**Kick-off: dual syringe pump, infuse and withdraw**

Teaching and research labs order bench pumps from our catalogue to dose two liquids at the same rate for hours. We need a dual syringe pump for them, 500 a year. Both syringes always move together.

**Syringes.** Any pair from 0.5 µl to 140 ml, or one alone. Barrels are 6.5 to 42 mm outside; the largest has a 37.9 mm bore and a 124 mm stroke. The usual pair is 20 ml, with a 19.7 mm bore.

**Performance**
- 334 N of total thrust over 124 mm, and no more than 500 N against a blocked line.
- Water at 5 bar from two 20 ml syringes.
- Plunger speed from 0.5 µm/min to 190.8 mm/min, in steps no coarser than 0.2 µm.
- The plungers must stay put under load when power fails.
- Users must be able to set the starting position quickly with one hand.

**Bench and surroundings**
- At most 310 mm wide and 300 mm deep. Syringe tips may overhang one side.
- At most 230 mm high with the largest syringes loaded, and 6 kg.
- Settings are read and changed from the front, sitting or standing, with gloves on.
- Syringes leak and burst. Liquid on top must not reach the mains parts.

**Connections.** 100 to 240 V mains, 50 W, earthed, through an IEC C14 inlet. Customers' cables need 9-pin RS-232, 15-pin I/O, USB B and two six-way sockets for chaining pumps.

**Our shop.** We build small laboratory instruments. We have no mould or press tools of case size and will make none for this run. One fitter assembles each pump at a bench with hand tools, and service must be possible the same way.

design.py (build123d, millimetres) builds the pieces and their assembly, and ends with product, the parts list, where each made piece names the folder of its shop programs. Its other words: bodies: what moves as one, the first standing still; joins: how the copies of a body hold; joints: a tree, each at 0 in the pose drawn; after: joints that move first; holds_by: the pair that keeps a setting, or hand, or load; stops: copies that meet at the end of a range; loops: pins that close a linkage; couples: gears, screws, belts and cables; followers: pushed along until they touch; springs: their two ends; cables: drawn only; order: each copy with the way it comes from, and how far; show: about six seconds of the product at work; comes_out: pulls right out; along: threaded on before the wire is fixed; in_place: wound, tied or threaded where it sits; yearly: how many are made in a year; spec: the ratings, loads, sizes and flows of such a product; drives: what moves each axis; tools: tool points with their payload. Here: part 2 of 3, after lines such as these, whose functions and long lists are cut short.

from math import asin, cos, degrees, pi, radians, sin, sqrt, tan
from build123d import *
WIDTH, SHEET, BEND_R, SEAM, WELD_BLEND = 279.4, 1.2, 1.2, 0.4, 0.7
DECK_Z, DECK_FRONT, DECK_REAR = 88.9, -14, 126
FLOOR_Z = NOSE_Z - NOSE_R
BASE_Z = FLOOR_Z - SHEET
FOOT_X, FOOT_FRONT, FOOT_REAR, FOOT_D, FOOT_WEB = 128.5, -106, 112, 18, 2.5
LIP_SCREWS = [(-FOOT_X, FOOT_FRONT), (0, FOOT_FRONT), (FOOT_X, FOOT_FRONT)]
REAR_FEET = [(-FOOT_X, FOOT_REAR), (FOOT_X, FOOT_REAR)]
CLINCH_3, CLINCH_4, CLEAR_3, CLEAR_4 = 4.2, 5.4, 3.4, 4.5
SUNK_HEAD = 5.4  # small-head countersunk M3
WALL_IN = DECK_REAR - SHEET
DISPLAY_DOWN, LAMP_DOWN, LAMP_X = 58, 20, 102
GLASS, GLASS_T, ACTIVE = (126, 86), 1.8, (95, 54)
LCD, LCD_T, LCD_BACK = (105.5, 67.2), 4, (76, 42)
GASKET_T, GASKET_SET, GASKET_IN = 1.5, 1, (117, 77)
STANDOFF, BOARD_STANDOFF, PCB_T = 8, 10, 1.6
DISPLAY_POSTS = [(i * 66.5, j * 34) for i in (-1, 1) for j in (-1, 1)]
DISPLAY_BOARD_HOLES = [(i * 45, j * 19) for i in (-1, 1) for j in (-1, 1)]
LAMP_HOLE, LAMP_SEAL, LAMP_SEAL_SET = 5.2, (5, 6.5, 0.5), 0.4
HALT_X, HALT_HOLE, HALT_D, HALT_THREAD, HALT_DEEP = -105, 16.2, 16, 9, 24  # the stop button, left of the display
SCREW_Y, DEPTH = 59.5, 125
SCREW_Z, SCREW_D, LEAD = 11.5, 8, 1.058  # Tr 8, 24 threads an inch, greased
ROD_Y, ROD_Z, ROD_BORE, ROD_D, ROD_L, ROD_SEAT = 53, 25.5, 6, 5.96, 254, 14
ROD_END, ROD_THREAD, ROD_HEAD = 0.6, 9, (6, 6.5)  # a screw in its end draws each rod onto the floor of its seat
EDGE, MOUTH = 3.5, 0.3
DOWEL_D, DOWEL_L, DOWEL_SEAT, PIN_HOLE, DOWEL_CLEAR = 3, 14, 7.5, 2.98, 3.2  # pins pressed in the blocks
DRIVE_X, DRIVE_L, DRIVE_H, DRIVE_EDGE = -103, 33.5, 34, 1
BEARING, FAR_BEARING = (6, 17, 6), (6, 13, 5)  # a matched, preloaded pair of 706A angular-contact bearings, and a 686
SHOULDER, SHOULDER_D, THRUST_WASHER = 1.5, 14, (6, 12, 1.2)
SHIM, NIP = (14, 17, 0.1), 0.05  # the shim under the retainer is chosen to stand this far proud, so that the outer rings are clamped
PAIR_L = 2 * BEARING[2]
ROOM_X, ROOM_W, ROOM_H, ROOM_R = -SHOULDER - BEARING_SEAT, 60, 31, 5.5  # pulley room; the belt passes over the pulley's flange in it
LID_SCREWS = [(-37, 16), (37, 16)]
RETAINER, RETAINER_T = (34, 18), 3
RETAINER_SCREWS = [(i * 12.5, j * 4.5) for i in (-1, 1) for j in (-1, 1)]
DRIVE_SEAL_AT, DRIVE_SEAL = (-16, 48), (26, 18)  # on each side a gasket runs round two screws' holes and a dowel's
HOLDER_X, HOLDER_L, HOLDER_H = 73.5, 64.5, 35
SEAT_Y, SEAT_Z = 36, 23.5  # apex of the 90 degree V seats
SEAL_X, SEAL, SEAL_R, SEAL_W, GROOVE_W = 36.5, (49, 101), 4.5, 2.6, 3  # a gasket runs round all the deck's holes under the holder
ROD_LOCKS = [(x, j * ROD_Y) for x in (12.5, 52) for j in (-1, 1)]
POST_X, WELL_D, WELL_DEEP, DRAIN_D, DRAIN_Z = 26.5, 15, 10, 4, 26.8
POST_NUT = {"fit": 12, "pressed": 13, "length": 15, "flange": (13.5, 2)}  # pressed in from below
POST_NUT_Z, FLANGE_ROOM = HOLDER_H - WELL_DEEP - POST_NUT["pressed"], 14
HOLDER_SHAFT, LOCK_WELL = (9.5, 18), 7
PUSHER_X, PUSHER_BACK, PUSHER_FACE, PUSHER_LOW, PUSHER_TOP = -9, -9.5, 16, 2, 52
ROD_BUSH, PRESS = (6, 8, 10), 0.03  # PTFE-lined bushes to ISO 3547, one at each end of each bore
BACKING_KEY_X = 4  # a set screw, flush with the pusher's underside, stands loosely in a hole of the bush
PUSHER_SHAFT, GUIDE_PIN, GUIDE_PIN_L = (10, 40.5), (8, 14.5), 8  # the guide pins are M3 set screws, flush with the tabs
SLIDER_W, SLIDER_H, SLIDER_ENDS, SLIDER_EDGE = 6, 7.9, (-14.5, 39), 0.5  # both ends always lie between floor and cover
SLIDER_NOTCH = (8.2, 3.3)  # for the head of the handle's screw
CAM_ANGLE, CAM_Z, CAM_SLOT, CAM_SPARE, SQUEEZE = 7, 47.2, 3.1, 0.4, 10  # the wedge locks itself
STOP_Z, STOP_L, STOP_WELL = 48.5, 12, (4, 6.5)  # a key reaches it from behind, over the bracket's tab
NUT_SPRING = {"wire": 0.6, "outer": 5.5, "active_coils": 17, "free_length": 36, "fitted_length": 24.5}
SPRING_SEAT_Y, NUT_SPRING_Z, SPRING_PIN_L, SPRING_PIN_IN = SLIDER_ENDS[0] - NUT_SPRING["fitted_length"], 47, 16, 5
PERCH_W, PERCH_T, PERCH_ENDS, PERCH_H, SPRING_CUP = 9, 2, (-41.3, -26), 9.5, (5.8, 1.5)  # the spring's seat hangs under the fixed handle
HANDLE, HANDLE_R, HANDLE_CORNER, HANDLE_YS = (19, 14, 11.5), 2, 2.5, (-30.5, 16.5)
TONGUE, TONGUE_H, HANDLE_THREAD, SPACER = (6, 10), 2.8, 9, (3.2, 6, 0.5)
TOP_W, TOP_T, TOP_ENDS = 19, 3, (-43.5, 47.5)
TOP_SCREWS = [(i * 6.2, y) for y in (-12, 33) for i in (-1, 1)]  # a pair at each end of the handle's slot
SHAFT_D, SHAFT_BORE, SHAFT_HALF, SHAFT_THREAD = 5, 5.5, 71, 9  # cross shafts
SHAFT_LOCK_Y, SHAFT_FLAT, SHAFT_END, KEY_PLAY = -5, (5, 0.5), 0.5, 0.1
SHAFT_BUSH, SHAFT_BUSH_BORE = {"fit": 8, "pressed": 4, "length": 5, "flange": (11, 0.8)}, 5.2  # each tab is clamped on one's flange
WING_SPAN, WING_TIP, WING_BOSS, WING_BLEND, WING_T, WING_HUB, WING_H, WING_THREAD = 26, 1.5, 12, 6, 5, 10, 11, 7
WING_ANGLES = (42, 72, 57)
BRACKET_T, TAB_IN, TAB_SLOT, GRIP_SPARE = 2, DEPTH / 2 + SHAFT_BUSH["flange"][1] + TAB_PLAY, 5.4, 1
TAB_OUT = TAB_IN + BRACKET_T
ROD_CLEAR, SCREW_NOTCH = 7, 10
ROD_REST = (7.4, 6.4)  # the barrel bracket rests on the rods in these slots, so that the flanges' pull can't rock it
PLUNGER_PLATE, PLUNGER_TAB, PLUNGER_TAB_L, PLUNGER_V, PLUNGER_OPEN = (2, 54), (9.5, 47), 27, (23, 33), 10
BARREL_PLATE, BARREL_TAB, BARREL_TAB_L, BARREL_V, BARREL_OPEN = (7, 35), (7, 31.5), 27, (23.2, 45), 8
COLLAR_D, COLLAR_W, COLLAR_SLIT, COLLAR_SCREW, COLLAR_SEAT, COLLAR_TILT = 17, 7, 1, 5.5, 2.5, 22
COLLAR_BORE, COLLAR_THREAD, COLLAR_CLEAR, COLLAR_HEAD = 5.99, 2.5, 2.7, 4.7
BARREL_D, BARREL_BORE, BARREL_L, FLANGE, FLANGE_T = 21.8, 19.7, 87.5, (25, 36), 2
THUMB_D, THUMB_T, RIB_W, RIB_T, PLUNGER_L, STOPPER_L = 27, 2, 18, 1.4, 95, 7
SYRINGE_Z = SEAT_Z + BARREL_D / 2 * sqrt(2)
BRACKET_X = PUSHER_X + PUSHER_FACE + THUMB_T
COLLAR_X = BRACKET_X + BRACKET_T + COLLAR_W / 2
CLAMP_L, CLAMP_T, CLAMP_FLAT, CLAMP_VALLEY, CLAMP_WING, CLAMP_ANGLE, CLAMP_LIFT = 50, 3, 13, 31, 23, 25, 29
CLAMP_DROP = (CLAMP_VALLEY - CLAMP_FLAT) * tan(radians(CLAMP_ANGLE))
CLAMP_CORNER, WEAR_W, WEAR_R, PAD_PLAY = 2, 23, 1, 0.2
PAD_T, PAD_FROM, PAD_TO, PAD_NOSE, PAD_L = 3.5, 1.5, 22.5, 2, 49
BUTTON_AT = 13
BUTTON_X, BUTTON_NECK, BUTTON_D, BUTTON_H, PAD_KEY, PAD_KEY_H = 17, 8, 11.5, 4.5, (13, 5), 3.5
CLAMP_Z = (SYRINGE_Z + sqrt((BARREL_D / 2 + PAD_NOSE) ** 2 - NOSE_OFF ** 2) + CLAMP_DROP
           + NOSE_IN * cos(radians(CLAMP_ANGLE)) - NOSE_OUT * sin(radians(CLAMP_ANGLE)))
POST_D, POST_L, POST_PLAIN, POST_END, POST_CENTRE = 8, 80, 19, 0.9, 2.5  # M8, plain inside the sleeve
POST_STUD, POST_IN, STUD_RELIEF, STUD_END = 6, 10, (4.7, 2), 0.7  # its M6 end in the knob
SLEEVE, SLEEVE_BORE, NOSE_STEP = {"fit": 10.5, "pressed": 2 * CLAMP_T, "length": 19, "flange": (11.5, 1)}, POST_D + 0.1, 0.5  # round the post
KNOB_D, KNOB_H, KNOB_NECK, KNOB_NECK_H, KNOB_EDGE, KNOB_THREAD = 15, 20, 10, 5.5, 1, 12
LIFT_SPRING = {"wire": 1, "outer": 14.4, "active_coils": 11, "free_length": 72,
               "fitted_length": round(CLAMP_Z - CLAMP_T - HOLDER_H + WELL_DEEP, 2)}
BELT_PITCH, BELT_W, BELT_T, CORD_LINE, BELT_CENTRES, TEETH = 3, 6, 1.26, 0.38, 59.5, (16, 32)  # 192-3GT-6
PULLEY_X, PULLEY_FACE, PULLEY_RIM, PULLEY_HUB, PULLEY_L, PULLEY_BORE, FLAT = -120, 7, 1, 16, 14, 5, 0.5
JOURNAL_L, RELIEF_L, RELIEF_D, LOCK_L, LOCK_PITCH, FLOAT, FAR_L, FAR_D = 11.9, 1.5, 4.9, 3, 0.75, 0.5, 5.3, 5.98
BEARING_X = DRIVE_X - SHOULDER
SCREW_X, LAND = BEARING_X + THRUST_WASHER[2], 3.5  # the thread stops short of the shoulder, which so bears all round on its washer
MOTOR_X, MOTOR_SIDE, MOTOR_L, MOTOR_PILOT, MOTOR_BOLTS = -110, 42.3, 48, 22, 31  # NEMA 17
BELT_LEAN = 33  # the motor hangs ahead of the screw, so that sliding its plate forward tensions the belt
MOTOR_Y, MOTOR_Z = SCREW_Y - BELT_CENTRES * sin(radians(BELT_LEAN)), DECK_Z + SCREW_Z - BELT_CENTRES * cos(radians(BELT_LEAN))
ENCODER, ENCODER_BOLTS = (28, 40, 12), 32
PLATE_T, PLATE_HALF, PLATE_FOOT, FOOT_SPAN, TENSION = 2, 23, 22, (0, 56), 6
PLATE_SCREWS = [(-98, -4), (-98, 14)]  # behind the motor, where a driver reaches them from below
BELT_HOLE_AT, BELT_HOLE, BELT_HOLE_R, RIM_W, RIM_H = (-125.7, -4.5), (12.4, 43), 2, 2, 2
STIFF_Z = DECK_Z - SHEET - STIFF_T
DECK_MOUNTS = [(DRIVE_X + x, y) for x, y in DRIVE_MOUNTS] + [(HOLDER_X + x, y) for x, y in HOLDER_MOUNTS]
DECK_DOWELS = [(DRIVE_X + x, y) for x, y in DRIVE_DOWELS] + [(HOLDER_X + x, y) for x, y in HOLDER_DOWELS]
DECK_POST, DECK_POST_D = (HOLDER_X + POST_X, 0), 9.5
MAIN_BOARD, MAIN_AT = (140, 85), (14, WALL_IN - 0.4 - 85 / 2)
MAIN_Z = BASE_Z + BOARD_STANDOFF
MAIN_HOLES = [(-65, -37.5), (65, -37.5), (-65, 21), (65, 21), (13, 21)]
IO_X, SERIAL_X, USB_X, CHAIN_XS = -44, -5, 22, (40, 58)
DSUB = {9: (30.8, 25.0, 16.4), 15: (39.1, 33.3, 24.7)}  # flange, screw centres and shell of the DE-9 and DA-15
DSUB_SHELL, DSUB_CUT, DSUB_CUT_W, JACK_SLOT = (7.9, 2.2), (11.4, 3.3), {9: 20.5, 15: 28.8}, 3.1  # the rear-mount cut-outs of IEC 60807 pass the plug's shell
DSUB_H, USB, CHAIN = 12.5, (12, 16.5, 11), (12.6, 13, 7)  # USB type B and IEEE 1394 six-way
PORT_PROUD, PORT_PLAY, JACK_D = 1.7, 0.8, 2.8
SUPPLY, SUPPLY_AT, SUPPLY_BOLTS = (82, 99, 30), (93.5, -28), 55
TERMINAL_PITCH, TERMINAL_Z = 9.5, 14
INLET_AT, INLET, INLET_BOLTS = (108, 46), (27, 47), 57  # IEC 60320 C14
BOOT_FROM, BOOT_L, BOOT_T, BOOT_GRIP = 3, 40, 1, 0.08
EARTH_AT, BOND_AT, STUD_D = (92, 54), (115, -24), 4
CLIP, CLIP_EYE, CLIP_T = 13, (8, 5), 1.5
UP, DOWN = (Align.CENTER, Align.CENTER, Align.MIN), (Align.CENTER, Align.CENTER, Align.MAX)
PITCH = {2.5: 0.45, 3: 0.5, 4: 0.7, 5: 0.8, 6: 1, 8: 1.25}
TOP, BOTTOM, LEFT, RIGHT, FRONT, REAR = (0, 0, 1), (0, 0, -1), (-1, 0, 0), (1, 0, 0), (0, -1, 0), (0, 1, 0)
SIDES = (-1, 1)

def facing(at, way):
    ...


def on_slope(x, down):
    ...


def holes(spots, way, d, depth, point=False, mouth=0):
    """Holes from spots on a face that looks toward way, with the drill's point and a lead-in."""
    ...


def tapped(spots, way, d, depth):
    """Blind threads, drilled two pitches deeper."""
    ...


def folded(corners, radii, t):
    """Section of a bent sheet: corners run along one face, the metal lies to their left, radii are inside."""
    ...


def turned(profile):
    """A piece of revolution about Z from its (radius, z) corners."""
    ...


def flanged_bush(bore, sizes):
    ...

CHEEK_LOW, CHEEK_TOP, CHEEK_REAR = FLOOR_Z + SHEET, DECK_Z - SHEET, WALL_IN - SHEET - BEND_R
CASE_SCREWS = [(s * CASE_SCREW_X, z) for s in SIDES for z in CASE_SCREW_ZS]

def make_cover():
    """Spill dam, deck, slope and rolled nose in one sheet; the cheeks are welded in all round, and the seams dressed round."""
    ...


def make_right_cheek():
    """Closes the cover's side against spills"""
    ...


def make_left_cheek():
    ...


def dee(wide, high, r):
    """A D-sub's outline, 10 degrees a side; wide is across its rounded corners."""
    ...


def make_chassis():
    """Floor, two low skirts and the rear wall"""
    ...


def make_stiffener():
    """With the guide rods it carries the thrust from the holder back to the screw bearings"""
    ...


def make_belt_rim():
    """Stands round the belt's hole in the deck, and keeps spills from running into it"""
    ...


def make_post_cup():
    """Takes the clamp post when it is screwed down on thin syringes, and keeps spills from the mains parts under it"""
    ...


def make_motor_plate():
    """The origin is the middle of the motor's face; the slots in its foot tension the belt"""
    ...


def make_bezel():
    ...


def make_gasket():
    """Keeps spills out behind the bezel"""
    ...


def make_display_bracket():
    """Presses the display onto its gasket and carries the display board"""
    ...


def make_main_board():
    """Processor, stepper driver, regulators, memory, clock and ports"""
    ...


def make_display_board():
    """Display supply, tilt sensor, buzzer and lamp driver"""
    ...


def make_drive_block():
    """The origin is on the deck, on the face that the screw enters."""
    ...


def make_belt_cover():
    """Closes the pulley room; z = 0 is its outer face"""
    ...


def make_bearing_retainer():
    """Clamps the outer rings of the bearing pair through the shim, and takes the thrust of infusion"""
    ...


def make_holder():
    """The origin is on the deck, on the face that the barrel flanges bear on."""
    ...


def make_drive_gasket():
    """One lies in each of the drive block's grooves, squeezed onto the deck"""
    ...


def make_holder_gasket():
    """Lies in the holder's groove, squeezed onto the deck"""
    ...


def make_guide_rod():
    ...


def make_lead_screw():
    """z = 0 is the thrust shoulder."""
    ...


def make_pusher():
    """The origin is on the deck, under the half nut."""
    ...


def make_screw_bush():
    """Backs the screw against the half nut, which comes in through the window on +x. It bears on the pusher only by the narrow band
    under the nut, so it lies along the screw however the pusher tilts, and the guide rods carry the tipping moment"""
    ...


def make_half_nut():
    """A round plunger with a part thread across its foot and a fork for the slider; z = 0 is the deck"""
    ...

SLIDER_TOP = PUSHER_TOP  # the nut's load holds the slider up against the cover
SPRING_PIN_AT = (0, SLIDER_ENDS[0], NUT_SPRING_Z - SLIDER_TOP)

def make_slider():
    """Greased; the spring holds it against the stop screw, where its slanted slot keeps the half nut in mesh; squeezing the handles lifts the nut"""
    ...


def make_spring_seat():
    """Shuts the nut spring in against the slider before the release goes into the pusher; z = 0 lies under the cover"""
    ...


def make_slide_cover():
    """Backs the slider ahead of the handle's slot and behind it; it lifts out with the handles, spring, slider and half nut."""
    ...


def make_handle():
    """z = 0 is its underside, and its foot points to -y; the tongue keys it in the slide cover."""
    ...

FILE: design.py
# ================================================================ capture brackets, knobs and collar
def bracket_plate(span, vee, rests):
    """In y and z: two V notches, the rods' holes and the screw's notch."""
    (low, top), (apex, angle) = span, vee
    half, wide = TAB_IN - BRACKET_T, (top - apex) * tan(radians(angle))
    with BuildSketch() as sketch:
        with Locations((0, low)):
            Rectangle(2 * half, top - low, align=(Align.CENTER, Align.MIN))
        with Locations(*[(s * SEAT_Y, apex) for s in SIDES]):
            Polygon((0, 0), (wide, top - apex), (-wide, top - apex), align=None, mode=Mode.SUBTRACT)
        fillet([v for v in sketch.vertices() if v.Y > low + 1], 1.5)
        if rests:
            with Locations(*[(s * ROD_Y, ROD_Z + ROD_D / 2) for s in SIDES]):
                SlotOverall(*ROD_REST, align=(Align.CENTER, Align.MAX), mode=Mode.SUBTRACT)
        else:
            with Locations(*[(s * ROD_Y, ROD_Z) for s in SIDES]):
                Circle(ROD_CLEAR / 2, mode=Mode.SUBTRACT)
        SlotCenterPoint((0, 0), (0, SCREW_Z), SCREW_NOTCH, mode=Mode.SUBTRACT)
    return sketch.sketch


def bracket_tab(span, length, slots):
    """In the distance from the plate's inner face and z; slots are (nearest, farthest, z, width)."""
    with BuildSketch() as sketch:
        with Locations((BRACKET_T, span[0])):
            Rectangle(length - BRACKET_T, span[1] - span[0], align=(Align.MIN, Align.MIN))
        fillet(sketch.vertices().group_by(Axis.X)[-1], 2)
        for near, far, z, w in slots:
            with Locations(((near + far) / 2, z)):
                SlotCenterToCenter(far - near, w, mode=Mode.SUBTRACT)
    return sketch.sketch


def slot(at, opens, z, w):
    return at - GRIP_SPARE, at + opens, z, w


PLUNGER_BRACKET = (PLUNGER_PLATE, PLUNGER_V, PLUNGER_TAB, PLUNGER_TAB_L, [
    slot(PUSHER_FACE + THUMB_T - PUSHER_SHAFT[0], PLUNGER_OPEN, PUSHER_SHAFT[1], TAB_SLOT),
    slot(PUSHER_FACE + THUMB_T - GUIDE_PIN[0], PLUNGER_OPEN, GUIDE_PIN[1], DOWEL_D + 0.3)])
BARREL_BRACKET = (BARREL_PLATE, BARREL_V, BARREL_TAB, BARREL_TAB_L, [slot(FLANGE_T + HOLDER_SHAFT[0], BARREL_OPEN, HOLDER_SHAFT[1], TAB_SLOT)])


def capture_bracket(plate, vee, tab, length, slots, rests=False):
    """x = 0 is the face that holds the syringes' flanges; the tabs point to +x."""
    out, t = TAB_OUT, BRACKET_T
    with BuildPart() as bracket:
        extrude(Plane.YZ * bracket_plate(plate, vee, rests), amount=t, dir=LEFT)
        for corners in ([(t + 0.5, out), (-t, out), (-t, out - 2 * t - 0.5)], [(-t, 2 * t + 0.5 - out), (-t, -out), (t + 0.5, -out)]):
            extrude(Pos(0, 0, tab[0]) * folded(corners, [t], t), amount=tab[1] - tab[0], dir=TOP)
        for y in (-out, TAB_IN):
            extrude(Plane.XZ.offset(-y) * bracket_tab(tab, length, slots), amount=t, dir=REAR)
    return bracket.part


def make_plunger_bracket():
    return capture_bracket(*PLUNGER_BRACKET)


def make_barrel_bracket():
    return capture_bracket(*BARREL_BRACKET, rests=True)


def make_shaft_bush():
    """Carries the cross shaft; the knob clamps a bracket's tab on its flange, steel on steel"""
    return flanged_bush(SHAFT_BUSH_BORE, SHAFT_BUSH)


def make_cross_shaft():
    """A knob on either M5 end draws both tabs in; it slides under a set screw that only keys its flat"""
    with BuildPart() as shaft:
        Cylinder(SHAFT_D / 2, 2 * SHAFT_HALF)
        chamfer(shaft.edges().filter_by(GeomType.CIRCLE), SHAFT_END)
        with Locations((SHAFT_D / 2 - SHAFT_FLAT[1], 0, SHAFT_LOCK_Y)):
            Box(1, SHAFT_D, SHAFT_FLAT[0], align=(Align.MIN, Align.CENTER, Align.CENTER), mode=Mode.SUBTRACT)
    return shaft.part


def wing_outline():
    with BuildSketch() as sketch:
        SlotOverall(WING_SPAN, 2 * WING_TIP)
        Circle(WING_BOSS / 2)
        fillet([v for v in sketch.vertices() if abs(v.X) < WING_BOSS / 2 and abs(v.Y) > 1], WING_BLEND)
    return sketch.sketch


def make_wing_knob():
    """z = 0 bears on the bracket's tab."""
    with BuildPart() as knob:
        Cylinder(WING_HUB / 2, WING_H - WING_T, align=UP)
        extrude(Pos(0, 0, WING_H) * wing_outline(), amount=-WING_T)
        tapped([(0, 0, 0)], BOTTOM, SHAFT_D, WING_THREAD)
    return knob.part


def make_collar():
    """Slit along +x; its screw comes from +y."""
    with BuildPart() as collar:
        Cylinder(COLLAR_D / 2, COLLAR_W)
        Hole(COLLAR_BORE / 2)
        chamfer(collar.edges().filter_by(GeomType.CIRCLE), MOUTH)
        Box(COLLAR_D / 2, COLLAR_SLIT, COLLAR_W, align=(Align.MIN, Align.CENTER, Align.CENTER), mode=Mode.SUBTRACT)
        holes([(COLLAR_SCREW, COLLAR_D / 2, 0)], REAR, COLLAR_THREAD, COLLAR_D)
        holes([(COLLAR_SCREW, COLLAR_D / 2, 0)], REAR, COLLAR_CLEAR, COLLAR_D / 2)
        holes([(COLLAR_SCREW, COLLAR_D / 2, 0)], REAR, COLLAR_HEAD, COLLAR_D / 2 - COLLAR_SEAT)
    return collar.part


# ================================================================ barrel clamp
WING_END = (CLAMP_VALLEY + CLAMP_WING * cos(radians(CLAMP_ANGLE)), CLAMP_WING * sin(radians(CLAMP_ANGLE)) - CLAMP_DROP)
CLAMP_CORNERS = [WING_END, (CLAMP_VALLEY, -CLAMP_DROP), (CLAMP_FLAT, 0), (-CLAMP_FLAT, 0), (-CLAMP_VALLEY, -CLAMP_DROP), (-WING_END[0], WING_END[1])]
CLAMP_WINGS = [Rot(0, 0, turn) * Pos(0, CLAMP_VALLEY, -CLAMP_DROP) * Rot(CLAMP_ANGLE, 0, 0) for turn in (0, 180)]


def pad_holes(play=0):
    with BuildSketch() as sketch:
        with Locations((0, BUTTON_AT)):
            SlotOverall(PAD_KEY[0] + play, PAD_KEY[1] + play)
            with GridLocations(2 * BUTTON_X, 0, 2, 1):
                Circle((BUTTON_NECK + play) / 2)
    return sketch.sketch


def make_clamp():
    """A gull wing that presses both barrels into their seats; z = 0 is its top."""
    with BuildPart() as clamp:
        extrude(Plane.YZ * folded(CLAMP_CORNERS, [CLAMP_T] * 4, CLAMP_T), amount=CLAMP_L / 2, both=True)
        tips = [e for e in clamp.edges() if abs(e.length - CLAMP_T) < 0.01 and e.geom_type == GeomType.LINE and abs(e.center().Y) > WING_END[0]]
        fillet(tips, CLAMP_CORNER)
        holes([(0, 0, 0)], TOP, SLEEVE["fit"], CLAMP_T)
        for wing in CLAMP_WINGS:
            extrude(wing * pad_holes(PAD_PLAY), amount=-CLAMP_T, mode=Mode.SUBTRACT)
    return clamp.part


def make_wear_plate():
    """It stiffens the clamp along the barrels, and with it holds the sleeve."""
    with BuildPart() as plate:
        with BuildSketch():
            RectangleRounded(CLAMP_L, WEAR_W, WEAR_R)
            Circle(SLEEVE["fit"] / 2, mode=Mode.SUBTRACT)
        extrude(amount=CLAMP_T)
    return plate.part


def make_post_nut():
    """The post's M8 thread; it is pulled against its flange, and its nose stands above the drained floor of the well"""
    return flanged_bush(POST_D, POST_NUT)


def make_clamp_sleeve():
    """Keeps the clamp square to the post over a single syringe; the knob turns on its flange"""
    return flanged_bush(SLEEVE_BORE, SLEEVE)


def make_pad():
    """Two buttons and a key pull through the wing; z = 0 is the wing's top, y runs out from the valley."""
    with BuildPart() as pad:
        with Locations((0, PAD_FROM, -CLAMP_T)):
            Box(PAD_L, PAD_TO - PAD_FROM, PAD_T, align=(Align.CENTER, Align.MIN, Align.MAX))
        fillet(pad.edges().filter_by(Axis.X).group_by(Axis.Z)[0], PAD_NOSE)
        extrude(pad_holes(), amount=-CLAMP_T)
        with BuildSketch():
            with Locations((0, BUTTON_AT)):
                SlotOverall(*PAD_KEY)
        extrude(amount=PAD_KEY_H)
        fillet(pad.edges().group_by(Axis.Z)[-1], 1.5)
        for s in SIDES:
            with BuildSketch(Plane.XZ.offset(-BUTTON_AT)):
                with BuildLine():
                    x, crown = s * BUTTON_X, (BUTTON_D ** 2 / 4 + BUTTON_H ** 2) / (2 * BUTTON_H)
                    Polyline((x, BUTTON_H), (x, 0), (x + BUTTON_D / 2, 0))
                    RadiusArc((x, BUTTON_H), (x + BUTTON_D / 2, 0), crown)
                make_face()
            revolve(axis=Axis((x, BUTTON_AT, 0), TOP))
    return pad.part


KNOB_PROFILE = [(KNOB_NECK / 2 - MOUTH, 0), (KNOB_NECK / 2, MOUTH), (KNOB_NECK / 2, KNOB_NECK_H), (KNOB_D / 2 - KNOB_EDGE, KNOB_NECK_H),
                (KNOB_D / 2, KNOB_NECK_H + KNOB_EDGE), (KNOB_D / 2, KNOB_H - KNOB_EDGE), (KNOB_D / 2 - KNOB_EDGE, KNOB_H)]


def make_clamp_knob():
    """Knurled on its large diameter."""
    with BuildPart() as knob:
        with BuildSketch(Plane.XZ):
            Polygon((0, 0), *KNOB_PROFILE, (0, KNOB_H), align=None)
        revolve(axis=Axis.Z)
        tapped([(0, 0, 0)], BOTTOM, POST_STUD, KNOB_THREAD)
    return knob.part


POST_TIP = [(POST_D / 2 - POST_END, -POST_L), (POST_D / 2, POST_END - POST_L)]
POST_HEAD = [(POST_D / 2, 0), (STUD_RELIEF[0] / 2, 0), (STUD_RELIEF[0] / 2, STUD_RELIEF[1]), (POST_STUD / 2, STUD_RELIEF[1]),
             (POST_STUD / 2, POST_IN - STUD_END), (POST_STUD / 2 - STUD_END, POST_IN)]


def make_clamp_post():
    """Carries the moment of a single syringe; the knob is screwed down on its shoulder, z = 0"""
    with BuildPart() as post:
        with BuildSketch(Plane.XZ):
            Polygon((0, POST_CENTRE / 2 - POST_L), (POST_CENTRE / 2, -POST_L), *POST_TIP, *POST_HEAD, (0, POST_IN), align=None)
        revolve(axis=Axis.Z)
    return post.part


def tube(bore, outside, length):
    with BuildPart() as part:
        Cylinder(outside / 2, length, align=UP)
        Hole(bore / 2)
    return part.part


def coil(spring):
    return tube(spring["outer"] - 2 * spring["wire"], spring["outer"], spring["fitted_length"])


def make_nut_spring():
    return coil(NUT_SPRING)


def make_lift_spring():
    return coil(LIFT_SPRING)


# ================================================================ bought units
def make_barrel():
    """z = 0 is the flange's front face; one tick a millilitre."""
    r, bore, end = BARREL_D / 2, BARREL_BORE / 2, BARREL_L
    ml = 1000 / (pi * bore ** 2)
    with BuildPart() as barrel:
        with BuildSketch(Plane.XZ):
            Polygon((bore, 0), (r, 0), (r, end), (4.4, end + 2.3), (4.4, end + 8.7), (3.5, end + 8.7), (3.5, end + 3), (2.25, end + 3),
                    (2, end + 12), (1, end + 12), (1, end + 1.2), (bore, end - 0.9), align=None)
        revolve(axis=Axis.Z)
        with BuildSketch():
            RectangleRounded(FLANGE[1], FLANGE[0], 9)
            Circle(bore, mode=Mode.SUBTRACT)
        extrude(amount=-FLANGE_T)
        ticks = [Location((0, 0, end - 1 - k * ml), (0, 0, 45)) * Pos(r - (0.25 if k % 5 else 0.6), 0, 0) for k in range(21)]
        with Locations(*ticks):
            Box(1, 10, 0.4, align=(Align.MIN, Align.CENTER, Align.CENTER), mode=Mode.SUBTRACT)
    return barrel.part


def make_plunger():
    with BuildPart() as plunger:
        Cylinder(THUMB_D / 2, THUMB_T, align=UP)
        Box(RIB_W, RIB_T, PLUNGER_L, align=UP)
        Box(RIB_T, RIB_W, PLUNGER_L, align=UP)
        with Locations((0, 0, PLUNGER_L)):
            Cylinder(RIB_W / 2 + 0.3, 1.5, align=DOWN)
    return plunger.part


def make_stopper():
    r = BARREL_BORE / 2 - 0.02
    return turned([(0, 0), (r, 0), (r, 2), (r - 0.6, 2.5), (r - 0.6, STOPPER_L - 2.5), (r, STOPPER_L - 2), (r, STOPPER_L), (0, STOPPER_L + 1.5)])


def make_display():
    """z = 0 is the touch glass."""
    with BuildPart() as display:
        Box(*GLASS, GLASS_T, align=DOWN)
        Box(*LCD, GLASS_T + LCD_T, align=DOWN)
        Box(*LCD_BACK, GLASS_T + LCD_T + 3, align=DOWN)
        Box(*ACTIVE, 0.2, align=DOWN, mode=Mode.SUBTRACT)
    return display.part


def make_lamp_holder():
    return turned([(1.5, 1.2), (2.6, 1.2), (3.1, 0.6), (3.1, 0), (2.5, 0), (2.5, -5.5), (1.9, -5.5), (1.9, -2.5), (1.5, -2.5)])


def make_led():
    with BuildPart() as led:
        Cylinder(1.5, 5.16, align=UP)
        fillet(led.edges().group_by(Axis.Z)[-1], 1.4)
        Cylinder(1.9, 1, align=UP)
        with GridLocations(2.5, 0, 2, 1):
            Box(0.5, 0.5, 4, align=DOWN)
    return led.part


def make_halt_button():
    """z = 0 lies on the slope; mushroom head above, contact and terminals below."""
    with BuildPart() as button:
        add(turned([(0, -HALT_DEEP), (7.5, -HALT_DEEP), (7.5, -HALT_THREAD), (HALT_D / 2, -HALT_THREAD), (HALT_D / 2, 0), (10, 0), (10, 2.5),
                    (7, 2.5), (7, 9), (15, 9), (15, 14), (12, 18), (0, 19)]))
        with Locations((0, 0, -HALT_DEEP)):
            with GridLocations(5, 0, 2, 1):
                Box(0.8, 2.8, 4, align=DOWN)
    return button.part


def make_foot():
    return turned([(2.1, BASE_Z), (FOOT_D / 2, BASE_Z), (FOOT_D / 2 - 0.8, 1), (FOOT_D / 2 - 1.8, 0), (4.3, 0),
                   (4.3, BASE_Z - FOOT_WEB), (2.1, BASE_Z - FOOT_WEB)])


MOTOR_HOLES = [(i * MOTOR_BOLTS / 2, j * MOTOR_BOLTS / 2, 0) for i in SIDES for j in SIDES]
ENCODER_HOLES = [(0, s * ENCODER_BOLTS / 2, -MOTOR_L) for s in SIDES]


def make_stator():
    """z = 0 is the NEMA 17 face."""
    with BuildPart() as stator:
        Box(MOTOR_SIDE, MOTOR_SIDE, MOTOR_L, align=DOWN)
        chamfer(stator.edges().filter_by(Axis.Z), 4)
        with BuildSketch(Plane.XY.offset(-9)):  # the lamination stack has smaller corners than the end bells
            Rectangle(MOTOR_SIDE, MOTOR_SIDE)
            Rectangle(50.5, 50.5, rotation=45, mode=Mode.SUBTRACT)
        extrude(amount=18 - MOTOR_L, mode=Mode.SUBTRACT)
        Cylinder(MOTOR_PILOT / 2, 2, align=UP)
        with Locations((0, MOTOR_SIDE / 2, 5 - MOTOR_L)):  # lead socket
            Box(16, 5, 8, align=(Align.CENTER, Align.MIN, Align.CENTER))
        holes([(0, 0, 2)], TOP, PULLEY_BORE + 0.06, MOTOR_L + 2)
        holes([(0, 0, -9)], TOP, 26, MOTOR_L - 18)
        holes(MOTOR_HOLES, TOP, 3, 4.5)
        holes(ENCODER_HOLES, BOTTOM, 3, 5)
    return stator.part


def make_rotor():
    with BuildPart() as rotor:
        with Locations((0, 0, 20)):
            Cylinder(PULLEY_BORE / 2, 20 + MOTOR_L + 9, align=DOWN)
        with Locations((0, 0, -MOTOR_L / 2)):
            Cylinder(12.8, MOTOR_L - 18.2)
        with Locations((PULLEY_BORE / 2 - FLAT, 0, 5)):
            Box(FLAT, PULLEY_BORE, 15, align=(Align.MIN, Align.CENTER, Align.MIN), mode=Mode.SUBTRACT)
    return rotor.part


def make_encoder():
    """z = 0 lies on the motor's rear face."""
    with BuildPart() as encoder:
        with BuildSketch():
            RectangleRounded(*ENCODER[:2], 8)
        extrude(amount=-ENCODER[2])
        holes([(0, 0, 0)], TOP, 8, 3)
        holes([(0, 0, -2)], TOP, 24, ENCODER[2] - 3.5)
        holes([(x, y, 0) for x, y, _ in ENCODER_HOLES], TOP, CLEAR_3, ENCODER[2])
        with Locations((-ENCODER[0] / 2, 0, -ENCODER[2] / 2)):  # lead socket
            Box(4, 12, 5, align=(Align.MAX, Align.CENTER, Align.CENTER))
    return encoder.part


def make_encoder_disc():
    r = PULLEY_BORE / 2
    return turned([(r, -3), (4.5, -3), (4.5, -7.5), (11, -7.5), (11, -8), (r, -8)])


def pulley_r(teeth):
    return teeth * BELT_PITCH / (2 * pi) - CORD_LINE


PULLEY_SET = (2 * PULLEY_RIM + PULLEY_FACE + PULLEY_L) / 2


def pulley(teeth, rims):
    """3GT, its set screw along +x; a single flange is on the hub's side."""
    r, last = pulley_r(teeth), PULLEY_RIM + PULLEY_FACE
    with BuildPart() as wheel:
        with BuildSketch():
            Circle(r)
            with PolarLocations(r - 0.3, teeth):
                Circle(0.85, mode=Mode.SUBTRACT)
        extrude(amount=last)
        with Locations(*[(0, 0, last), (0, 0, 0)][:rims]):
            Cylinder(r + 1.8, PULLEY_RIM, align=UP)
        with Locations((0, 0, PULLEY_L)):
            Cylinder(PULLEY_HUB / 2, PULLEY_L - 2 * PULLEY_RIM - PULLEY_FACE, align=DOWN)
        holes([(0, 0, PULLEY_L)], TOP, PULLEY_BORE, PULLEY_L)
        holes([(PULLEY_HUB / 2, 0, PULLEY_SET)], RIGHT, 3, PULLEY_HUB / 2)
    return wheel.part


def make_belt():
    """Its back, round the motor's pulley at the origin and the screw's at -x."""
    small, large = map(pulley_r, TEETH)
    lean = degrees(asin((large - small) / BELT_CENTRES))
    with BuildPart() as belt:
        with BuildSketch():
            for more, mode in ((BELT_T, Mode.ADD), (0, Mode.SUBTRACT)):
                with BuildLine():
                    a = CenterArc((0, 0), small + more, lean - 90, 180 - 2 * lean)
                    b = CenterArc((-BELT_CENTRES, 0), large + more, 90 - lean, 180 + 2 * lean)
                    Line(a @ 1, b @ 0)
                    Line(b @ 1, a @ 0)
                make_face(mode=mode)
        extrude(amount=BELT_W)
    return belt.part


SUPPLY_HOLES = [(0, s * SUPPLY_BOLTS / 2, 0) for s in SIDES]
TERMINALS = {name: ((k - 2) * TERMINAL_PITCH, SUPPLY[1] / 2 - 6, TERMINAL_Z) for k, name in enumerate(("+V", "-V", "PE", "N", "L"))}


def make_supply():
    with BuildPart() as supply:
        Box(*SUPPLY, align=UP)
        with Locations((0, SUPPLY[1] / 2, TERMINAL_Z - 2)):
            Box(SUPPLY[0] - 3, 13, SUPPLY[2], align=(Align.CENTER, Align.MAX, Align.MIN), mode=Mode.SUBTRACT)
        with Locations(*TERMINALS.values()):
            Cylinder(3, 2, align=DOWN)
        with Locations((0, SUPPLY[1] / 2 - 6, TERMINAL_Z - 2)):  # barriers
            with GridLocations(TERMINAL_PITCH, 0, 6, 1):
                Box(1.2, 12, 8, align=UP)
        with Locations((0, SUPPLY[1] / 2, TERMINAL_Z + 6)):  # hinged terminal cover
            Box(5 * TERMINAL_PITCH + 3, 13, 1, align=(Align.CENTER, Align.MAX, Align.MIN))
        with Locations((0, -7, SUPPLY[2])):  # vents
            with GridLocations(36, 8, 2, 9):
                Box(28, 3.5, 1, align=DOWN, mode=Mode.SUBTRACT)
        holes(SUPPLY_HOLES, BOTTOM, 3, 4)
    return supply.part


INLET_DEEP, INLET_T = 24, 2.5
INLET_TABS = {"L": (-7, 14), "N": (7, 14), "PE": (0, -15)}


def make_inlet():
    """z = 0 lies on the rear wall, y is up: socket, fuse drawer and rocker."""
    with BuildPart() as inlet:
        with BuildSketch():
            RectangleRounded(INLET[0] + 4, INLET_BOLTS + 9, 6)
            with GridLocations(0, INLET_BOLTS, 1, 2):
                Circle(CLEAR_3 / 2, mode=Mode.SUBTRACT)
        extrude(amount=INLET_T)
        with BuildSketch():
            RectangleRounded(*INLET, 1)
        extrude(amount=-INLET_DEEP)
        with BuildSketch(Plane.XY.offset(INLET_T)) as mouth:
            with Locations((0, -14)):
                Rectangle(24, 16)
            chamfer(mouth.vertices().group_by(Axis.Y)[0], 4.5)
        extrude(amount=-17, mode=Mode.SUBTRACT)
        with Locations(*[(x, y, INLET_T - 17) for x, y in ((-7, -12), (7, -12), (0, -16))]):
            Box(2, 4, 14, align=UP)
        with Locations((0, 0.5, INLET_T)):
            Box(23, 8, 0.6, align=UP)
        with Locations(Location((0, 14.5, INLET_T), (0, 10, 0))):
            Box(16, 11, 4)
        with Locations(*[(x, y, -INLET_DEEP) for x, y in INLET_TABS.values()]):
            Box(4.8, 0.8, 7, align=DOWN)
    return inlet.part


def make_inlet_boot():
    """Soft vinyl, stretched over the inlet's body and tabs; z = 0 is its mouth."""
    with BuildPart() as boot:
        with BuildSketch():
            RectangleRounded(*[v + 2 * BOOT_T for v in INLET], 1 + BOOT_T)
        extrude(amount=-BOOT_L)
        with BuildSketch():
            RectangleRounded(*[v - BOOT_GRIP for v in INLET], 1)
        extrude(amount=BOOT_T - BOOT_L, mode=Mode.SUBTRACT)
        holes([(x, y, -BOOT_L) for x, y in INLET_TABS.values()], BOTTOM, 3, BOOT_T)
    return boot.part


def make_clip():
    """z = 0 is its adhesive back; leads run along x."""
    wide, high = CLIP_EYE
    with BuildPart() as clip:
        Box(CLIP, CLIP, CLIP_T, align=UP)
        Box(CLIP / 2, wide + 2 * CLIP_T, high + 2 * CLIP_T, align=UP)
        with Locations((0, 0, CLIP_T)):
            Box(CLIP, wide, high, align=UP, mode=Mode.SUBTRACT)
            Box(CLIP, CLIP / 2, 1, align=(Align.CENTER, Align.MIN, Align.MIN), mode=Mode.SUBTRACT)
    return clip.part


TAB_TIP = (8, 0, 11)


def make_earth_tab():
    """A 6.3 x 0.8 blade to IEC 61210, bent up from an M4 ring."""
    with BuildPart() as tab:
        Cylinder(4, 0.8, align=UP)
        Box(TAB_TIP[0], 6.3, 0.8, align=(Align.MIN, Align.CENTER, Align.MIN))
        with Locations((TAB_TIP[0], 0, 0)):
            Box(0.8, 6.3, TAB_TIP[2], align=UP)
        Hole(2.15)
    return tab.part


def make_ring_lug():
    with BuildPart() as lug:
        Cylinder(4, 0.8, align=UP)
        Box(10, 4, 0.8, align=(Align.MIN, Align.CENTER, Align.MIN))
        with Locations((11.5, 0, 2)):
            Cylinder(1.9, 7, rotation=(0, 90, 0))
        Hole(2.15)
    return lug.part


def dsub(ways):
    """Right-angle socket; the origin is on the board under its flange's face, its mouth looks to +y."""
    wide, centres, shell = DSUB[ways]
    face = Plane((0, 0, DSUB_H / 2), x_dir=LEFT, z_dir=REAR)
    with BuildPart() as socket:
        Box(wide, 12.7, DSUB_H, align=(Align.CENTER, Align.MAX, Align.MIN))
        extrude(face * dee(shell, *DSUB_SHELL), amount=6)
        rows = ((ways + 1) // 2, 1.42), (ways // 2, -1.42)
        holes([((k - (n - 1) / 2) * 2.77, 6, DSUB_H / 2 + z) for n, z in rows for k in range(n)], REAR, 1.1, 5)
        holes([(s * centres / 2, 0, DSUB_H / 2) for s in SIDES], REAR, JACK_D, 6)
    return socket.part


def port(size, mouth, tongue):
    """The origin is on the board under its mouth, which looks to +y."""
    with BuildPart() as socket:
        Box(*size, align=(Align.CENTER, Align.MAX, Align.MIN))
        with BuildSketch(Plane.XZ) as opening:
            with Locations((0, size[2] / 2)):
                Rectangle(*mouth)
                chamfer(opening.vertices().group_by(Axis.Y)[-1], 1.3)
                Rectangle(*tongue, mode=Mode.SUBTRACT)
        extrude(amount=8.5, mode=Mode.SUBTRACT)
    return socket.part


def make_jack_screw():
    """4-40 UNC, male and female."""
    with BuildPart() as screw:
        with BuildSketch():
            RegularPolygon(4.75 / 2, 6, major_radius=False)
        extrude(amount=4.8)
        Cylinder(JACK_D / 2, 5, align=DOWN)
        holes([(0, 0, 4.8)], TOP, JACK_D, 4)
    return screw.part


# ================================================================ standard parts
KEY = {2.5: 2, 3: 2.5, 4: 3}


def socket_screw(profile, key, deep):
    with BuildPart() as screw:
        with BuildSketch(Plane.XZ):
            Polygon(*profile, align=None)
        revolve(axis=Axis.Z)
        with BuildSketch(Plane.XY.offset(profile[-1][1])):
            RegularPolygon(key / 2, 6, major_radius=False)
        extrude(amount=-deep, mode=Mode.SUBTRACT)
    return screw.part


def shank(d, length):
    return [(0, -length), (0.38 * d, -length), (d / 2, 0.12 * d - length), (d / 2, 0)]


def cap_screw(d, length):
    r = {2.5: 4.5, 3: 5.5, 4: 7}[d] / 2
    return socket_screw(shank(d, length) + [(r, 0), (r, 0.9 * d), (0.9 * r, d), (0, d)], KEY[d], 0.55 * d)


def button_screw(d, length):
    r, h = 0.95 * d, 0.55 * d
    return socket_screw(shank(d, length) + [(r, 0), (r, 0.15 * h), (0.9 * r, 0.4 * h), (0.7 * r, 0.72 * h), (0.42 * r, h), (0, h)], KEY[d] - 0.5, 0.6 * h)


def sunk_screw(d, length):
    """z = 0 is the top of its head."""
    return socket_screw(shank(d, length)[:-1] + [(d / 2, (d - SUNK_HEAD) / 2), (SUNK_HEAD / 2, 0), (0, 0)], 1.5, 1.4)


def set_screw(d, length):
    return socket_screw(shank(d, length) + [(0, 0)], d / 2, 0.4 * length)


def hex_nut(d, flats, high):
    with BuildPart() as nut:
        with BuildSketch():
            RegularPolygon(flats / 2, 6, major_radius=False)
        extrude(amount=high)
        r, c = flats / 2, high / 5
        add(turned([(d / 2, 0), (r, 0), (1.16 * r, c), (1.16 * r, high - c), (r, high), (d / 2, high)]), mode=Mode.INTERSECT)
    return nut.part


def pin(d, length):
    return turned([(0, 0), (0.4 * d, 0), (d / 2, 0.1 * d), (d / 2, length - 0.1 * d), (0.4 * d, length), (0, length)])


def stud(length):
    r = STUD_D / 2
    return turned([(0, 0), (r, 0), (r, length - 0.5), (r - 0.5, length), (0, length)])


def clinch_nut(d, neck, body, high):
    return turned([(d / 2, -0.9), (neck / 2, -0.9), (neck / 2, 0), (body / 2, 0), (body / 2, high), (d / 2, high)])


def rings(bore, outside, wide):
    """Inner ring, and outer ring with its shields."""
    land = bore + 0.32 * (outside - bore)
    r, big, lip = land / 2 + 0.05, outside / 2, outside / 2 - 0.16 * (outside - bore)
    return tube(bore, land, wide), turned([(lip, 0), (big, 0), (big, wide), (lip, wide), (lip, wide - 0.3), (r, wide - 0.3), (r, 0.3), (lip, 0.3)])


def along_x(at):
    """z to the right, x up."""
    return Location(Plane(at, x_dir=TOP, z_dir=RIGHT))


def against_x(at):
    """z to the left, x down."""
    return Location(Plane(at, x_dir=BOTTOM, z_dir=LEFT))


MECH = Pos(0, SCREW_Y, DECK_Z)

DRIVE, HOLDER, PUSHER = (MECH * Pos(x, 0, 0) for x in (DRIVE_X, HOLDER_X, PUSHER_X))
CLAMP = HOLDER * Pos(POST_X, 0, CLAMP_Z)
STIFFENER = Pos(0, SCREW_Y, STIFF_Z)
MOTOR = against_x((MOTOR_X, MOTOR_Y, MOTOR_Z))
MOTOR_PULLEY = along_x((PULLEY_X - 2 * PULLEY_RIM - PULLEY_FACE, MOTOR_Y, MOTOR_Z)) * Rot(0, 0, 180)
SCREW_PULLEY = MECH * against_x((PULLEY_X, 0, SCREW_Z))
BELT = against_x((PULLEY_X - PULLEY_RIM - (PULLEY_FACE - BELT_W) / 2, MOTOR_Y, MOTOR_Z)) * Rot(0, 0, BELT_LEAN)
SCREEN, LAMP = Location(on_slope(0, DISPLAY_DOWN)), Location(on_slope(LAMP_X, LAMP_DOWN))
LAMP_HOLDER = LAMP * Pos(0, 0, LAMP_SEAL_SET)
HALT = Location(on_slope(HALT_X, DISPLAY_DOWN))
SCREEN_BOARD = SCREEN * Pos(0, 0, -2 * STANDOFF) * Rot(0, 180, 0)
MAIN, PSU = Pos(*MAIN_AT, MAIN_Z), Pos(*SUPPLY_AT, FLOOR_Z)
PORTS = Pos(MAIN_AT[0], WALL_IN, MAIN_Z + PCB_T)
MAINS = Location(Plane((INLET_AT[0], DECK_REAR, INLET_AT[1]), x_dir=LEFT, z_dir=REAR))
LUGS = [Pos(*EARTH_AT, FLOOR_Z + z) * Rot(0, 0, turn) for z, turn in ((0, 90), (4.5, -90), (5.3, -45))]
DECK_TAB = STIFFENER * Pos(*BOND_AT) * Rot(0, 180, 0)
CLIPS = {name: Location(Plane(at, x_dir=along, z_dir=up)) for name, at, along, up in (
    ("mains", (120, 48, FLOOR_Z), FRONT, TOP), ("link", (22, -4, FLOOR_Z), FRONT, TOP), ("bond", (112, 2, STIFF_Z), REAR, BOTTOM),
    ("motor", (-30, 2, STIFF_Z), RIGHT, BOTTOM), ("encoder", (-34, 36, CHEEK_TOP), RIGHT, BOTTOM))}
COLLAR = MECH * Location(Plane((COLLAR_X, -ROD_Y, ROD_Z), x_dir=(0, -cos(radians(COLLAR_TILT)), -sin(radians(COLLAR_TILT))), z_dir=LEFT))
SHAFTS = [block * Pos(x, 0, z) for block, (x, z) in ((PUSHER, PUSHER_SHAFT), (HOLDER, HOLDER_SHAFT))]
WING_KNOBS = [shaft * Location(Plane((0, s * TAB_OUT, 0), x_dir=(cos(radians(a)), 0, sin(radians(a))), z_dir=(0, s, 0)))
              for (shaft, s), a in zip(((SHAFTS[0], -1), (SHAFTS[1], -1), (SHAFTS[0], 1)), WING_ANGLES)]
SLIDER = PUSHER * Pos(0, 0, SLIDER_TOP)
KNOB = CLAMP * Pos(0, 0, CLAMP_T + SLEEVE["flange"][1])

if __name__ == "__main__":
    cap_3x12, cap_3x16, cap_3x20, cap_4x8, cap_4x16 = (cap_screw(*s) for s in ((3, 12), (3, 16), (3, 20), (4, 8), (4, 16)))
    button_3x4, button_3x6, button_3x8, button_4x6, button_4x8 = (button_screw(*s) for s in ((3, 4), (3, 6), (3, 8), (4, 6), (4, 8)))
    set_3, set_4, sunk_3x8 = set_screw(3, 5), set_screw(4, 6), sunk_screw(3, 8)
    clinch_3, clinch_4 = clinch_nut(3, CLINCH_3, 6.3, 1.5), clinch_nut(4, CLINCH_4, 7.9, 2)
    short_post, long_post = tube(3, CLINCH_3, STANDOFF), tube(3, CLINCH_3, BOARD_STANDOFF)
    washer_4, lock_4, nut_4 = tube(4.3, 9, 0.8), tube(4.3, 9, 0.5), hex_nut(4, 7, 3.2)
    dowel, guide_pin = pin(DOWEL_D, DOWEL_L), set_screw(3, GUIDE_PIN_L)
    (inner, outer), (far_inner, far_outer) = rings(*BEARING), rings(*FAR_BEARING)
    foot, lug, clip, jack, chain = make_foot(), make_ring_lug(), make_clip(), make_jack_screw(), port(CHAIN, (11, 5.4), (6.2, 1.6))
    rod, bush, handle, shaft, wing = make_guide_rod(), tube(*ROD_BUSH), make_handle(), make_cross_shaft(), make_wing_knob()
    pad, shaft_bush, drive_gasket = make_pad(), make_shaft_bush(), make_drive_gasket()
    barrel, plunger, stopper = make_barrel(), make_plunger(), make_stopper()
    feet = [*LIP_SCREWS[::2], *REAR_FEET]
    assembly = Compound(children=[
        Location() * make_chassis(),  # Chassis-1
        Location() * make_cover(),  # Cover-1
        Location() * make_left_cheek(),  # Left cheek-1
        Location() * make_right_cheek(),  # Right cheek-1
        MECH * Pos(*BELT_HOLE_AT) * make_belt_rim(),  # Belt rim-1
        *[Pos(x, y, 0) * foot for x, y in feet],  # Foot
        *[facing((x, y, BASE_Z - FOOT_WEB), BOTTOM) * button_4x8 for x, y in feet],  # Foot screw
        facing((*LIP_SCREWS[1], BASE_Z), BOTTOM) * button_4x6,  # Lip screw-1
        *[Pos(x, y, FLOOR_Z + SHEET) * clinch_4 for x, y in LIP_SCREWS],  # Clinch nut M4
        *[Pos(x, y, FLOOR_Z) * clinch_4 for x, y in REAR_FEET],  # Clinch nut M4
        STIFFENER * make_stiffener(),  # Stiffener-1
        STIFFENER * Pos(*DECK_POST) * make_post_cup(),  # Post cup-1
        *[facing((x, WALL_IN - SHEET, z), FRONT) * clinch_3 for x, z in CASE_SCREWS],  # Clinch nut M3
        *[facing((x, DECK_REAR, z), REAR) * button_3x6 for x, z in CASE_SCREWS],  # Case screw
        *[STIFFENER * facing(at, BOTTOM) * cap_4x16 for at in DECK_MOUNTS],  # Block screw
        *[MECH * Pos(x, y, DOWEL_SEAT - DOWEL_L) * dowel for x, y in DECK_DOWELS],  # Dowel

        SCREEN * make_bezel(),  # Bezel-1
        SCREEN * Pos(0, 0, -SHEET - GASKET_T) * make_gasket(),  # Gasket-1
        SCREEN * Pos(0, 0, -SHEET - GASKET_SET) * make_display(),  # Display-1
        SCREEN * Pos(0, 0, -STANDOFF - SHEET) * make_display_bracket(),  # Display bracket-1
        *[SCREEN * facing(at, BOTTOM) * short_post for at in DISPLAY_POSTS],  # Standoff
        *[SCREEN * facing((x, y, -STANDOFF), BOTTOM) * short_post for x, y in DISPLAY_BOARD_HOLES],  # Standoff
        *[SCREEN * facing((x, y, -STANDOFF - SHEET), BOTTOM) * button_3x6 for x, y in DISPLAY_POSTS],  # Display screw
        SCREEN_BOARD * make_display_board(),  # Display board-1
        *[SCREEN_BOARD * Pos(x, y, PCB_T) * button_3x6 for x, y in DISPLAY_BOARD_HOLES],  # Board screw
        LAMP * tube(*LAMP_SEAL),  # Lamp seal-1
        LAMP_HOLDER * make_lamp_holder(),  # Lamp holder-1
        LAMP_HOLDER * Pos(0, 0, -3.5) * make_led(),  # Run lamp-1
        LAMP * facing((0, 0, -SHEET), BOTTOM) * hex_nut(5, 8, 2.5),  # Lamp nut-1
        HALT * make_halt_button(),  # Stop button-1
        HALT * facing((0, 0, -SHEET), BOTTOM) * hex_nut(HALT_D, 20, 3),  # Button nut-1

        MAIN * make_main_board(),  # Main board-1
        *[MAIN * Pos(x, y, -BOARD_STANDOFF) * long_post for x, y in MAIN_HOLES],  # Board standoff
        *[MAIN * Pos(x, y, PCB_T) * button_3x6 for x, y in MAIN_HOLES],  # Board screw
        PORTS * Pos(IO_X, 0, 0) * dsub(15),  # IO socket-1
        PORTS * Pos(SERIAL_X, 0, 0) * dsub(9),  # Serial socket-1
        PORTS * Pos(USB_X, PORT_PROUD, 0) * port(USB, (8.5, 7.8), (5.6, 3.2)),  # USB socket-1
        *[PORTS * Pos(x, PORT_PROUD, 0) * chain for x in CHAIN_XS],  # Chain socket
        *[PORTS * facing((x + s * DSUB[n][1] / 2, SHEET, DSUB_H / 2), REAR) * jack for n, x in ((15, IO_X), (9, SERIAL_X)) for s in SIDES],  # Jack screw
        PSU * make_supply(),  # Supply-1
        *[PSU * facing((x, y, -SHEET), BOTTOM) * button_3x4 for x, y, _ in SUPPLY_HOLES],  # Supply screw
        MAINS * make_inlet(),  # Mains inlet-1
        *[MAINS * facing((0, s * INLET_BOLTS / 2, -SHEET), BOTTOM) * clinch_3 for s in SIDES],  # Clinch nut M3
        *[MAINS * Pos(0, s * INLET_BOLTS / 2, INLET_T) * button_3x8 for s in SIDES],  # Inlet screw
        MAINS * Pos(0, 0, -BOOT_FROM) * make_inlet_boot(),  # Inlet boot-1
        Pos(*EARTH_AT, BASE_Z) * stud(12),  # Earth stud-1
        MECH * facing(BOND_AT, BOTTOM) * stud(15),  # Deck stud-1
        *[place * lug for place in LUGS],  # Earth lug
        DECK_TAB * make_earth_tab(),  # Earth tab-1
        *[place * Pos(0, 0, 0.8) * lock_4 for place in (*LUGS[::2], DECK_TAB)],  # Earth lock washer
        *[place * Pos(0, 0, 1.3) * nut_4 for place in (*LUGS[::2], DECK_TAB)],  # Earth nut
        *[place * clip for place in CLIPS.values()],  # Cable clip

        Pos(MOTOR_X, MOTOR_Y, MOTOR_Z) * make_motor_plate(),  # Motor plate-1
        *[STIFFENER * facing((x, y, -PLATE_T), BOTTOM) * washer_4 for x, y in PLATE_SCREWS],  # Plate washer
        *[STIFFENER * facing((x, y, -PLATE_T - 0.8), BOTTOM) * cap_4x8 for x, y in PLATE_SCREWS],  # Plate screw
        MOTOR * make_stator(),  # Motor stator-1
        MOTOR * make_rotor(),  # Motor rotor-1
        *[MOTOR * Pos(x, y, PLATE_T) * button_3x6 for x, y, _ in MOTOR_HOLES],  # Motor screw
        MOTOR * Pos(0, 0, -MOTOR_L) * make_encoder(),  # Encoder-1
        MOTOR * Pos(0, 0, -MOTOR_L) * make_encoder_disc(),  # Encoder disc-1
        *[MOTOR * facing((x, y, z - ENCODER[2]), BOTTOM) * cap_3x16 for x, y, z in ENCODER_HOLES],  # Encoder screw
        MOTOR_PULLEY * pulley(TEETH[0], rims=1),  # Motor pulley-1
        SCREW_PULLEY * pulley(TEETH[1], rims=2),  # Screw pulley-1
        *[place * facing((PULLEY_BORE / 2 - FLAT + 5, 0, PULLEY_SET), RIGHT) * set_3 for place in (MOTOR_PULLEY, SCREW_PULLEY)],  # Pulley screw
        BELT * make_belt(),  # Belt-1

        DRIVE * make_drive_block(),  # Drive block-1
        *[DRIVE * Pos(DRIVE_SEAL_AT[0], s * DRIVE_SEAL_AT[1], GASKET_SET - GASKET_T) * drive_gasket for s in SIDES],  # Drive gasket
        DRIVE * Location(Plane.YZ.offset(-DRIVE_L)) * make_belt_cover(),  # Belt cover-1
        *[DRIVE * facing((-DRIVE_L, y, z), LEFT) * sunk_3x8 for y, z in LID_SCREWS],  # Belt cover screw
        *[MECH * against_x((BEARING_X - k * BEARING[2], 0, SCREW_Z)) * inner for k in (0, 1)],  # Thrust bearing inner
        *[MECH * against_x((BEARING_X - k * BEARING[2], 0, SCREW_Z)) * outer for k in (0, 1)],  # Thrust bearing outer
        MECH * against_x((BEARING_X - PAIR_L, 0, SCREW_Z)) * tube(*SHIM),  # Bearing shim-1
        DRIVE * Pos(ROOM_X - NIP - RETAINER_T, 0, SCREW_Z) * Location(Plane.YZ) * make_bearing_retainer(),  # Bearing retainer-1
        *[DRIVE * facing((ROOM_X - NIP - RETAINER_T, y, SCREW_Z + z), LEFT) * sunk_3x8 for y, z in RETAINER_SCREWS],  # Retainer screw
        MECH * along_x((SCREW_X, 0, SCREW_Z)) * Rot(0, 0, 180) * make_lead_screw(),  # Lead screw-1
        MECH * against_x((SCREW_X, 0, SCREW_Z)) * tube(*THRUST_WASHER),  # Thrust washer-1
        MECH * against_x((BEARING_X - PAIR_L, 0, SCREW_Z)) * hex_nut(6, 10, LOCK_L),  # Lock nut-1
        *[DRIVE * along_x((-ROD_SEAT, s * ROD_Y, ROD_Z)) * rod for s in SIDES],  # Guide rod
        *[DRIVE * facing((ROD_HEAD[1] - DRIVE_L, s * ROD_Y, ROD_Z), LEFT) * cap_3x20 for s in SIDES],  # Rod end screw
        HOLDER * make_holder(),  # Holder-1
        HOLDER * Pos(SEAL_X, 0, GASKET_SET - GASKET_T) * make_holder_gasket(),  # Holder gasket-1
        HOLDER * Pos(POST_X, 0, POST_NUT_Z) * make_post_nut(),  # Post nut-1
        HOLDER * along_x((0, 0, SCREW_Z)) * far_inner,  # End bearing inner-1
        HOLDER * along_x((0, 0, SCREW_Z)) * far_outer,  # End bearing outer-1
        *[HOLDER * Pos(x, y, ROD_Z + ROD_D / 2 + 6) * set_4 for x, y in ROD_LOCKS],  # Rod screw
        COLLAR * make_collar(),  # Stop collar-1
        COLLAR * facing((COLLAR_SCREW, COLLAR_SEAT, 0), REAR) * cap_screw(COLLAR_THREAD, 6),  # Collar screw-1

        PUSHER * make_pusher(),  # Pusher-1
        *[PUSHER * along_x((x, s * ROD_Y, ROD_Z)) * bush for x in (PUSHER_BACK, PUSHER_FACE - ROD_BUSH[2]) for s in SIDES],  # Rod bush
        PUSHER * along_x((0, 0, SCREW_Z)) * make_screw_bush(),  # Screw bush-1
        PUSHER * facing((BACKING_KEY_X, 0, PUSHER_LOW), BOTTOM) * set_3,  # Bush screw-1
        PUSHER * facing((0, SLIDER_ENDS[1] + STOP_L, STOP_Z), REAR) * set_screw(3, STOP_L),  # Stop screw-1
        PUSHER * make_half_nut(),  # Half nut-1
        PUSHER * along_x((-5, 0, CAM_Z)) * pin(DOWEL_D, 10),  # Cam pin-1
        SLIDER * make_slider(),  # Slider-1
        SLIDER * facing(SPRING_PIN_AT, FRONT) * Pos(0, 0, -SPRING_PIN_IN) * pin(DOWEL_D, SPRING_PIN_L),  # Spring pin-1
        PUSHER * facing((0, SPRING_SEAT_Y, NUT_SPRING_Z), REAR) * make_nut_spring(),  # Nut spring-1
        PUSHER * Pos(0, 0, PUSHER_TOP) * make_spring_seat(),  # Spring seat-1
        PUSHER * Pos(0, 0, PUSHER_TOP) * make_slide_cover(),  # Slide cover-1
        *[PUSHER * Pos(x, y, PUSHER_TOP + TOP_T) * button_3x8 for x, y in TOP_SCREWS],  # Slide cover screw
        PUSHER * Pos(0, HANDLE_YS[0], PUSHER_TOP + TOP_T) * Rot(0, 0, 180) * handle,  # Handle-1
        SLIDER * Pos(0, HANDLE_YS[1], SPACER[2] + TONGUE_H) * handle,  # Handle-2
        SLIDER * Pos(0, HANDLE_YS[1], 0) * tube(*SPACER),  # Handle spacer-1
        PUSHER * facing((0, HANDLE_YS[0], PUSHER_TOP - PERCH_T), BOTTOM) * sunk_3x8,  # Handle screw-1
        SLIDER * facing((0, HANDLE_YS[1], SLIDER_NOTCH[1] - SLIDER_H), BOTTOM) * cap_3x12,  # Slider screw-1
        MECH * Location((BRACKET_X, 0, 0), (0, 0, 180)) * make_plunger_bracket(),  # Plunger bracket-1
        *[PUSHER * facing((GUIDE_PIN[0], s * TAB_OUT, GUIDE_PIN[1]), (0, s, 0)) * guide_pin for s in SIDES],  # Guide pin
        HOLDER * Pos(-FLANGE_T, 0, 0) * make_barrel_bracket(),  # Barrel bracket-1
        *[place * Location(Plane((0, 0, 0), x_dir=TOP, z_dir=REAR)) * shaft for place in SHAFTS],  # Cross shaft
        *[place * Pos(0, SHAFT_LOCK_Y, SHAFT_D / 2 - SHAFT_FLAT[1] + KEY_PLAY + 6) * set_4 for place in SHAFTS],  # Shaft screw
        *[place * facing((0, s * DEPTH / 2, 0), (0, -s, 0)) * shaft_bush for place in SHAFTS for s in SIDES],  # Shaft bush
        SHAFTS[1] * facing((0, TAB_OUT, 0), REAR) * tube(5.3, 10, 1),  # Shaft washer-1
        SHAFTS[1] * facing((0, TAB_OUT + 1, 0), REAR) * hex_nut(SHAFT_D, 8, 2.5),  # Shaft nut-1
        *[place * wing for place in WING_KNOBS],  # Wing knob

        CLAMP * make_clamp(),  # Clamp-1
        CLAMP * make_wear_plate(),  # Wear plate-1
        *[CLAMP * place * pad for place in CLAMP_WINGS],  # Pad
        CLAMP * facing((0, 0, CLAMP_T), BOTTOM) * make_clamp_sleeve(),  # Clamp sleeve-1
        KNOB * make_clamp_knob(),  # Clamp knob-1
        KNOB * make_clamp_post(),  # Clamp post-1
        HOLDER * Pos(POST_X, 0, HOLDER_H - WELL_DEEP) * make_lift_spring(),  # Lift spring-1
        *[HOLDER * along_x((0, s * SEAT_Y, SYRINGE_Z)) * barrel for s in SIDES],  # Syringe barrel
        *[PUSHER * along_x((PUSHER_FACE, s * SEAT_Y, SYRINGE_Z)) * plunger for s in SIDES],  # Syringe plunger
        *[PUSHER * along_x((PUSHER_FACE + PLUNGER_L, s * SEAT_Y, SYRINGE_Z)) * stopper for s in SIDES],  # Syringe stopper
    ])


def spot(place, *at):
    return list((place * Pos(*at)).position)


def way(place, *to):
    return list(Vector(spot(place, *to)) - place.position)


def copies(name, count, first=1):
    return [f"{name}-{k}" for k in range(first, first + count)]


def made(folder, material, finish, **more):
    return {"folder": folder, "material": material, "finish": finish, **more}


def female(d, at, toward, deep, pitch=None):
    return {"male": False, "d": d, "pitch": pitch or PITCH[d], "from": list(at), "to": list(Vector(at) + Vector(toward) * deep)}


def male(d, z0, z1, pitch=None):
    return {"male": True, "d": d, "pitch": pitch or PITCH[d], "from": [0, 0, z0], "to": [0, 0, z1]}


def put(names, side=None, travel=None):
    step = {"put": [names] if isinstance(names, str) else names}
    return {**step, "from": list(side), "travel": travel} if side else step


def lead(d, finish, *through):
    return {"d": d, "finish": finish, "through": [["frame", list(at), list(to)] for at, to in through]}
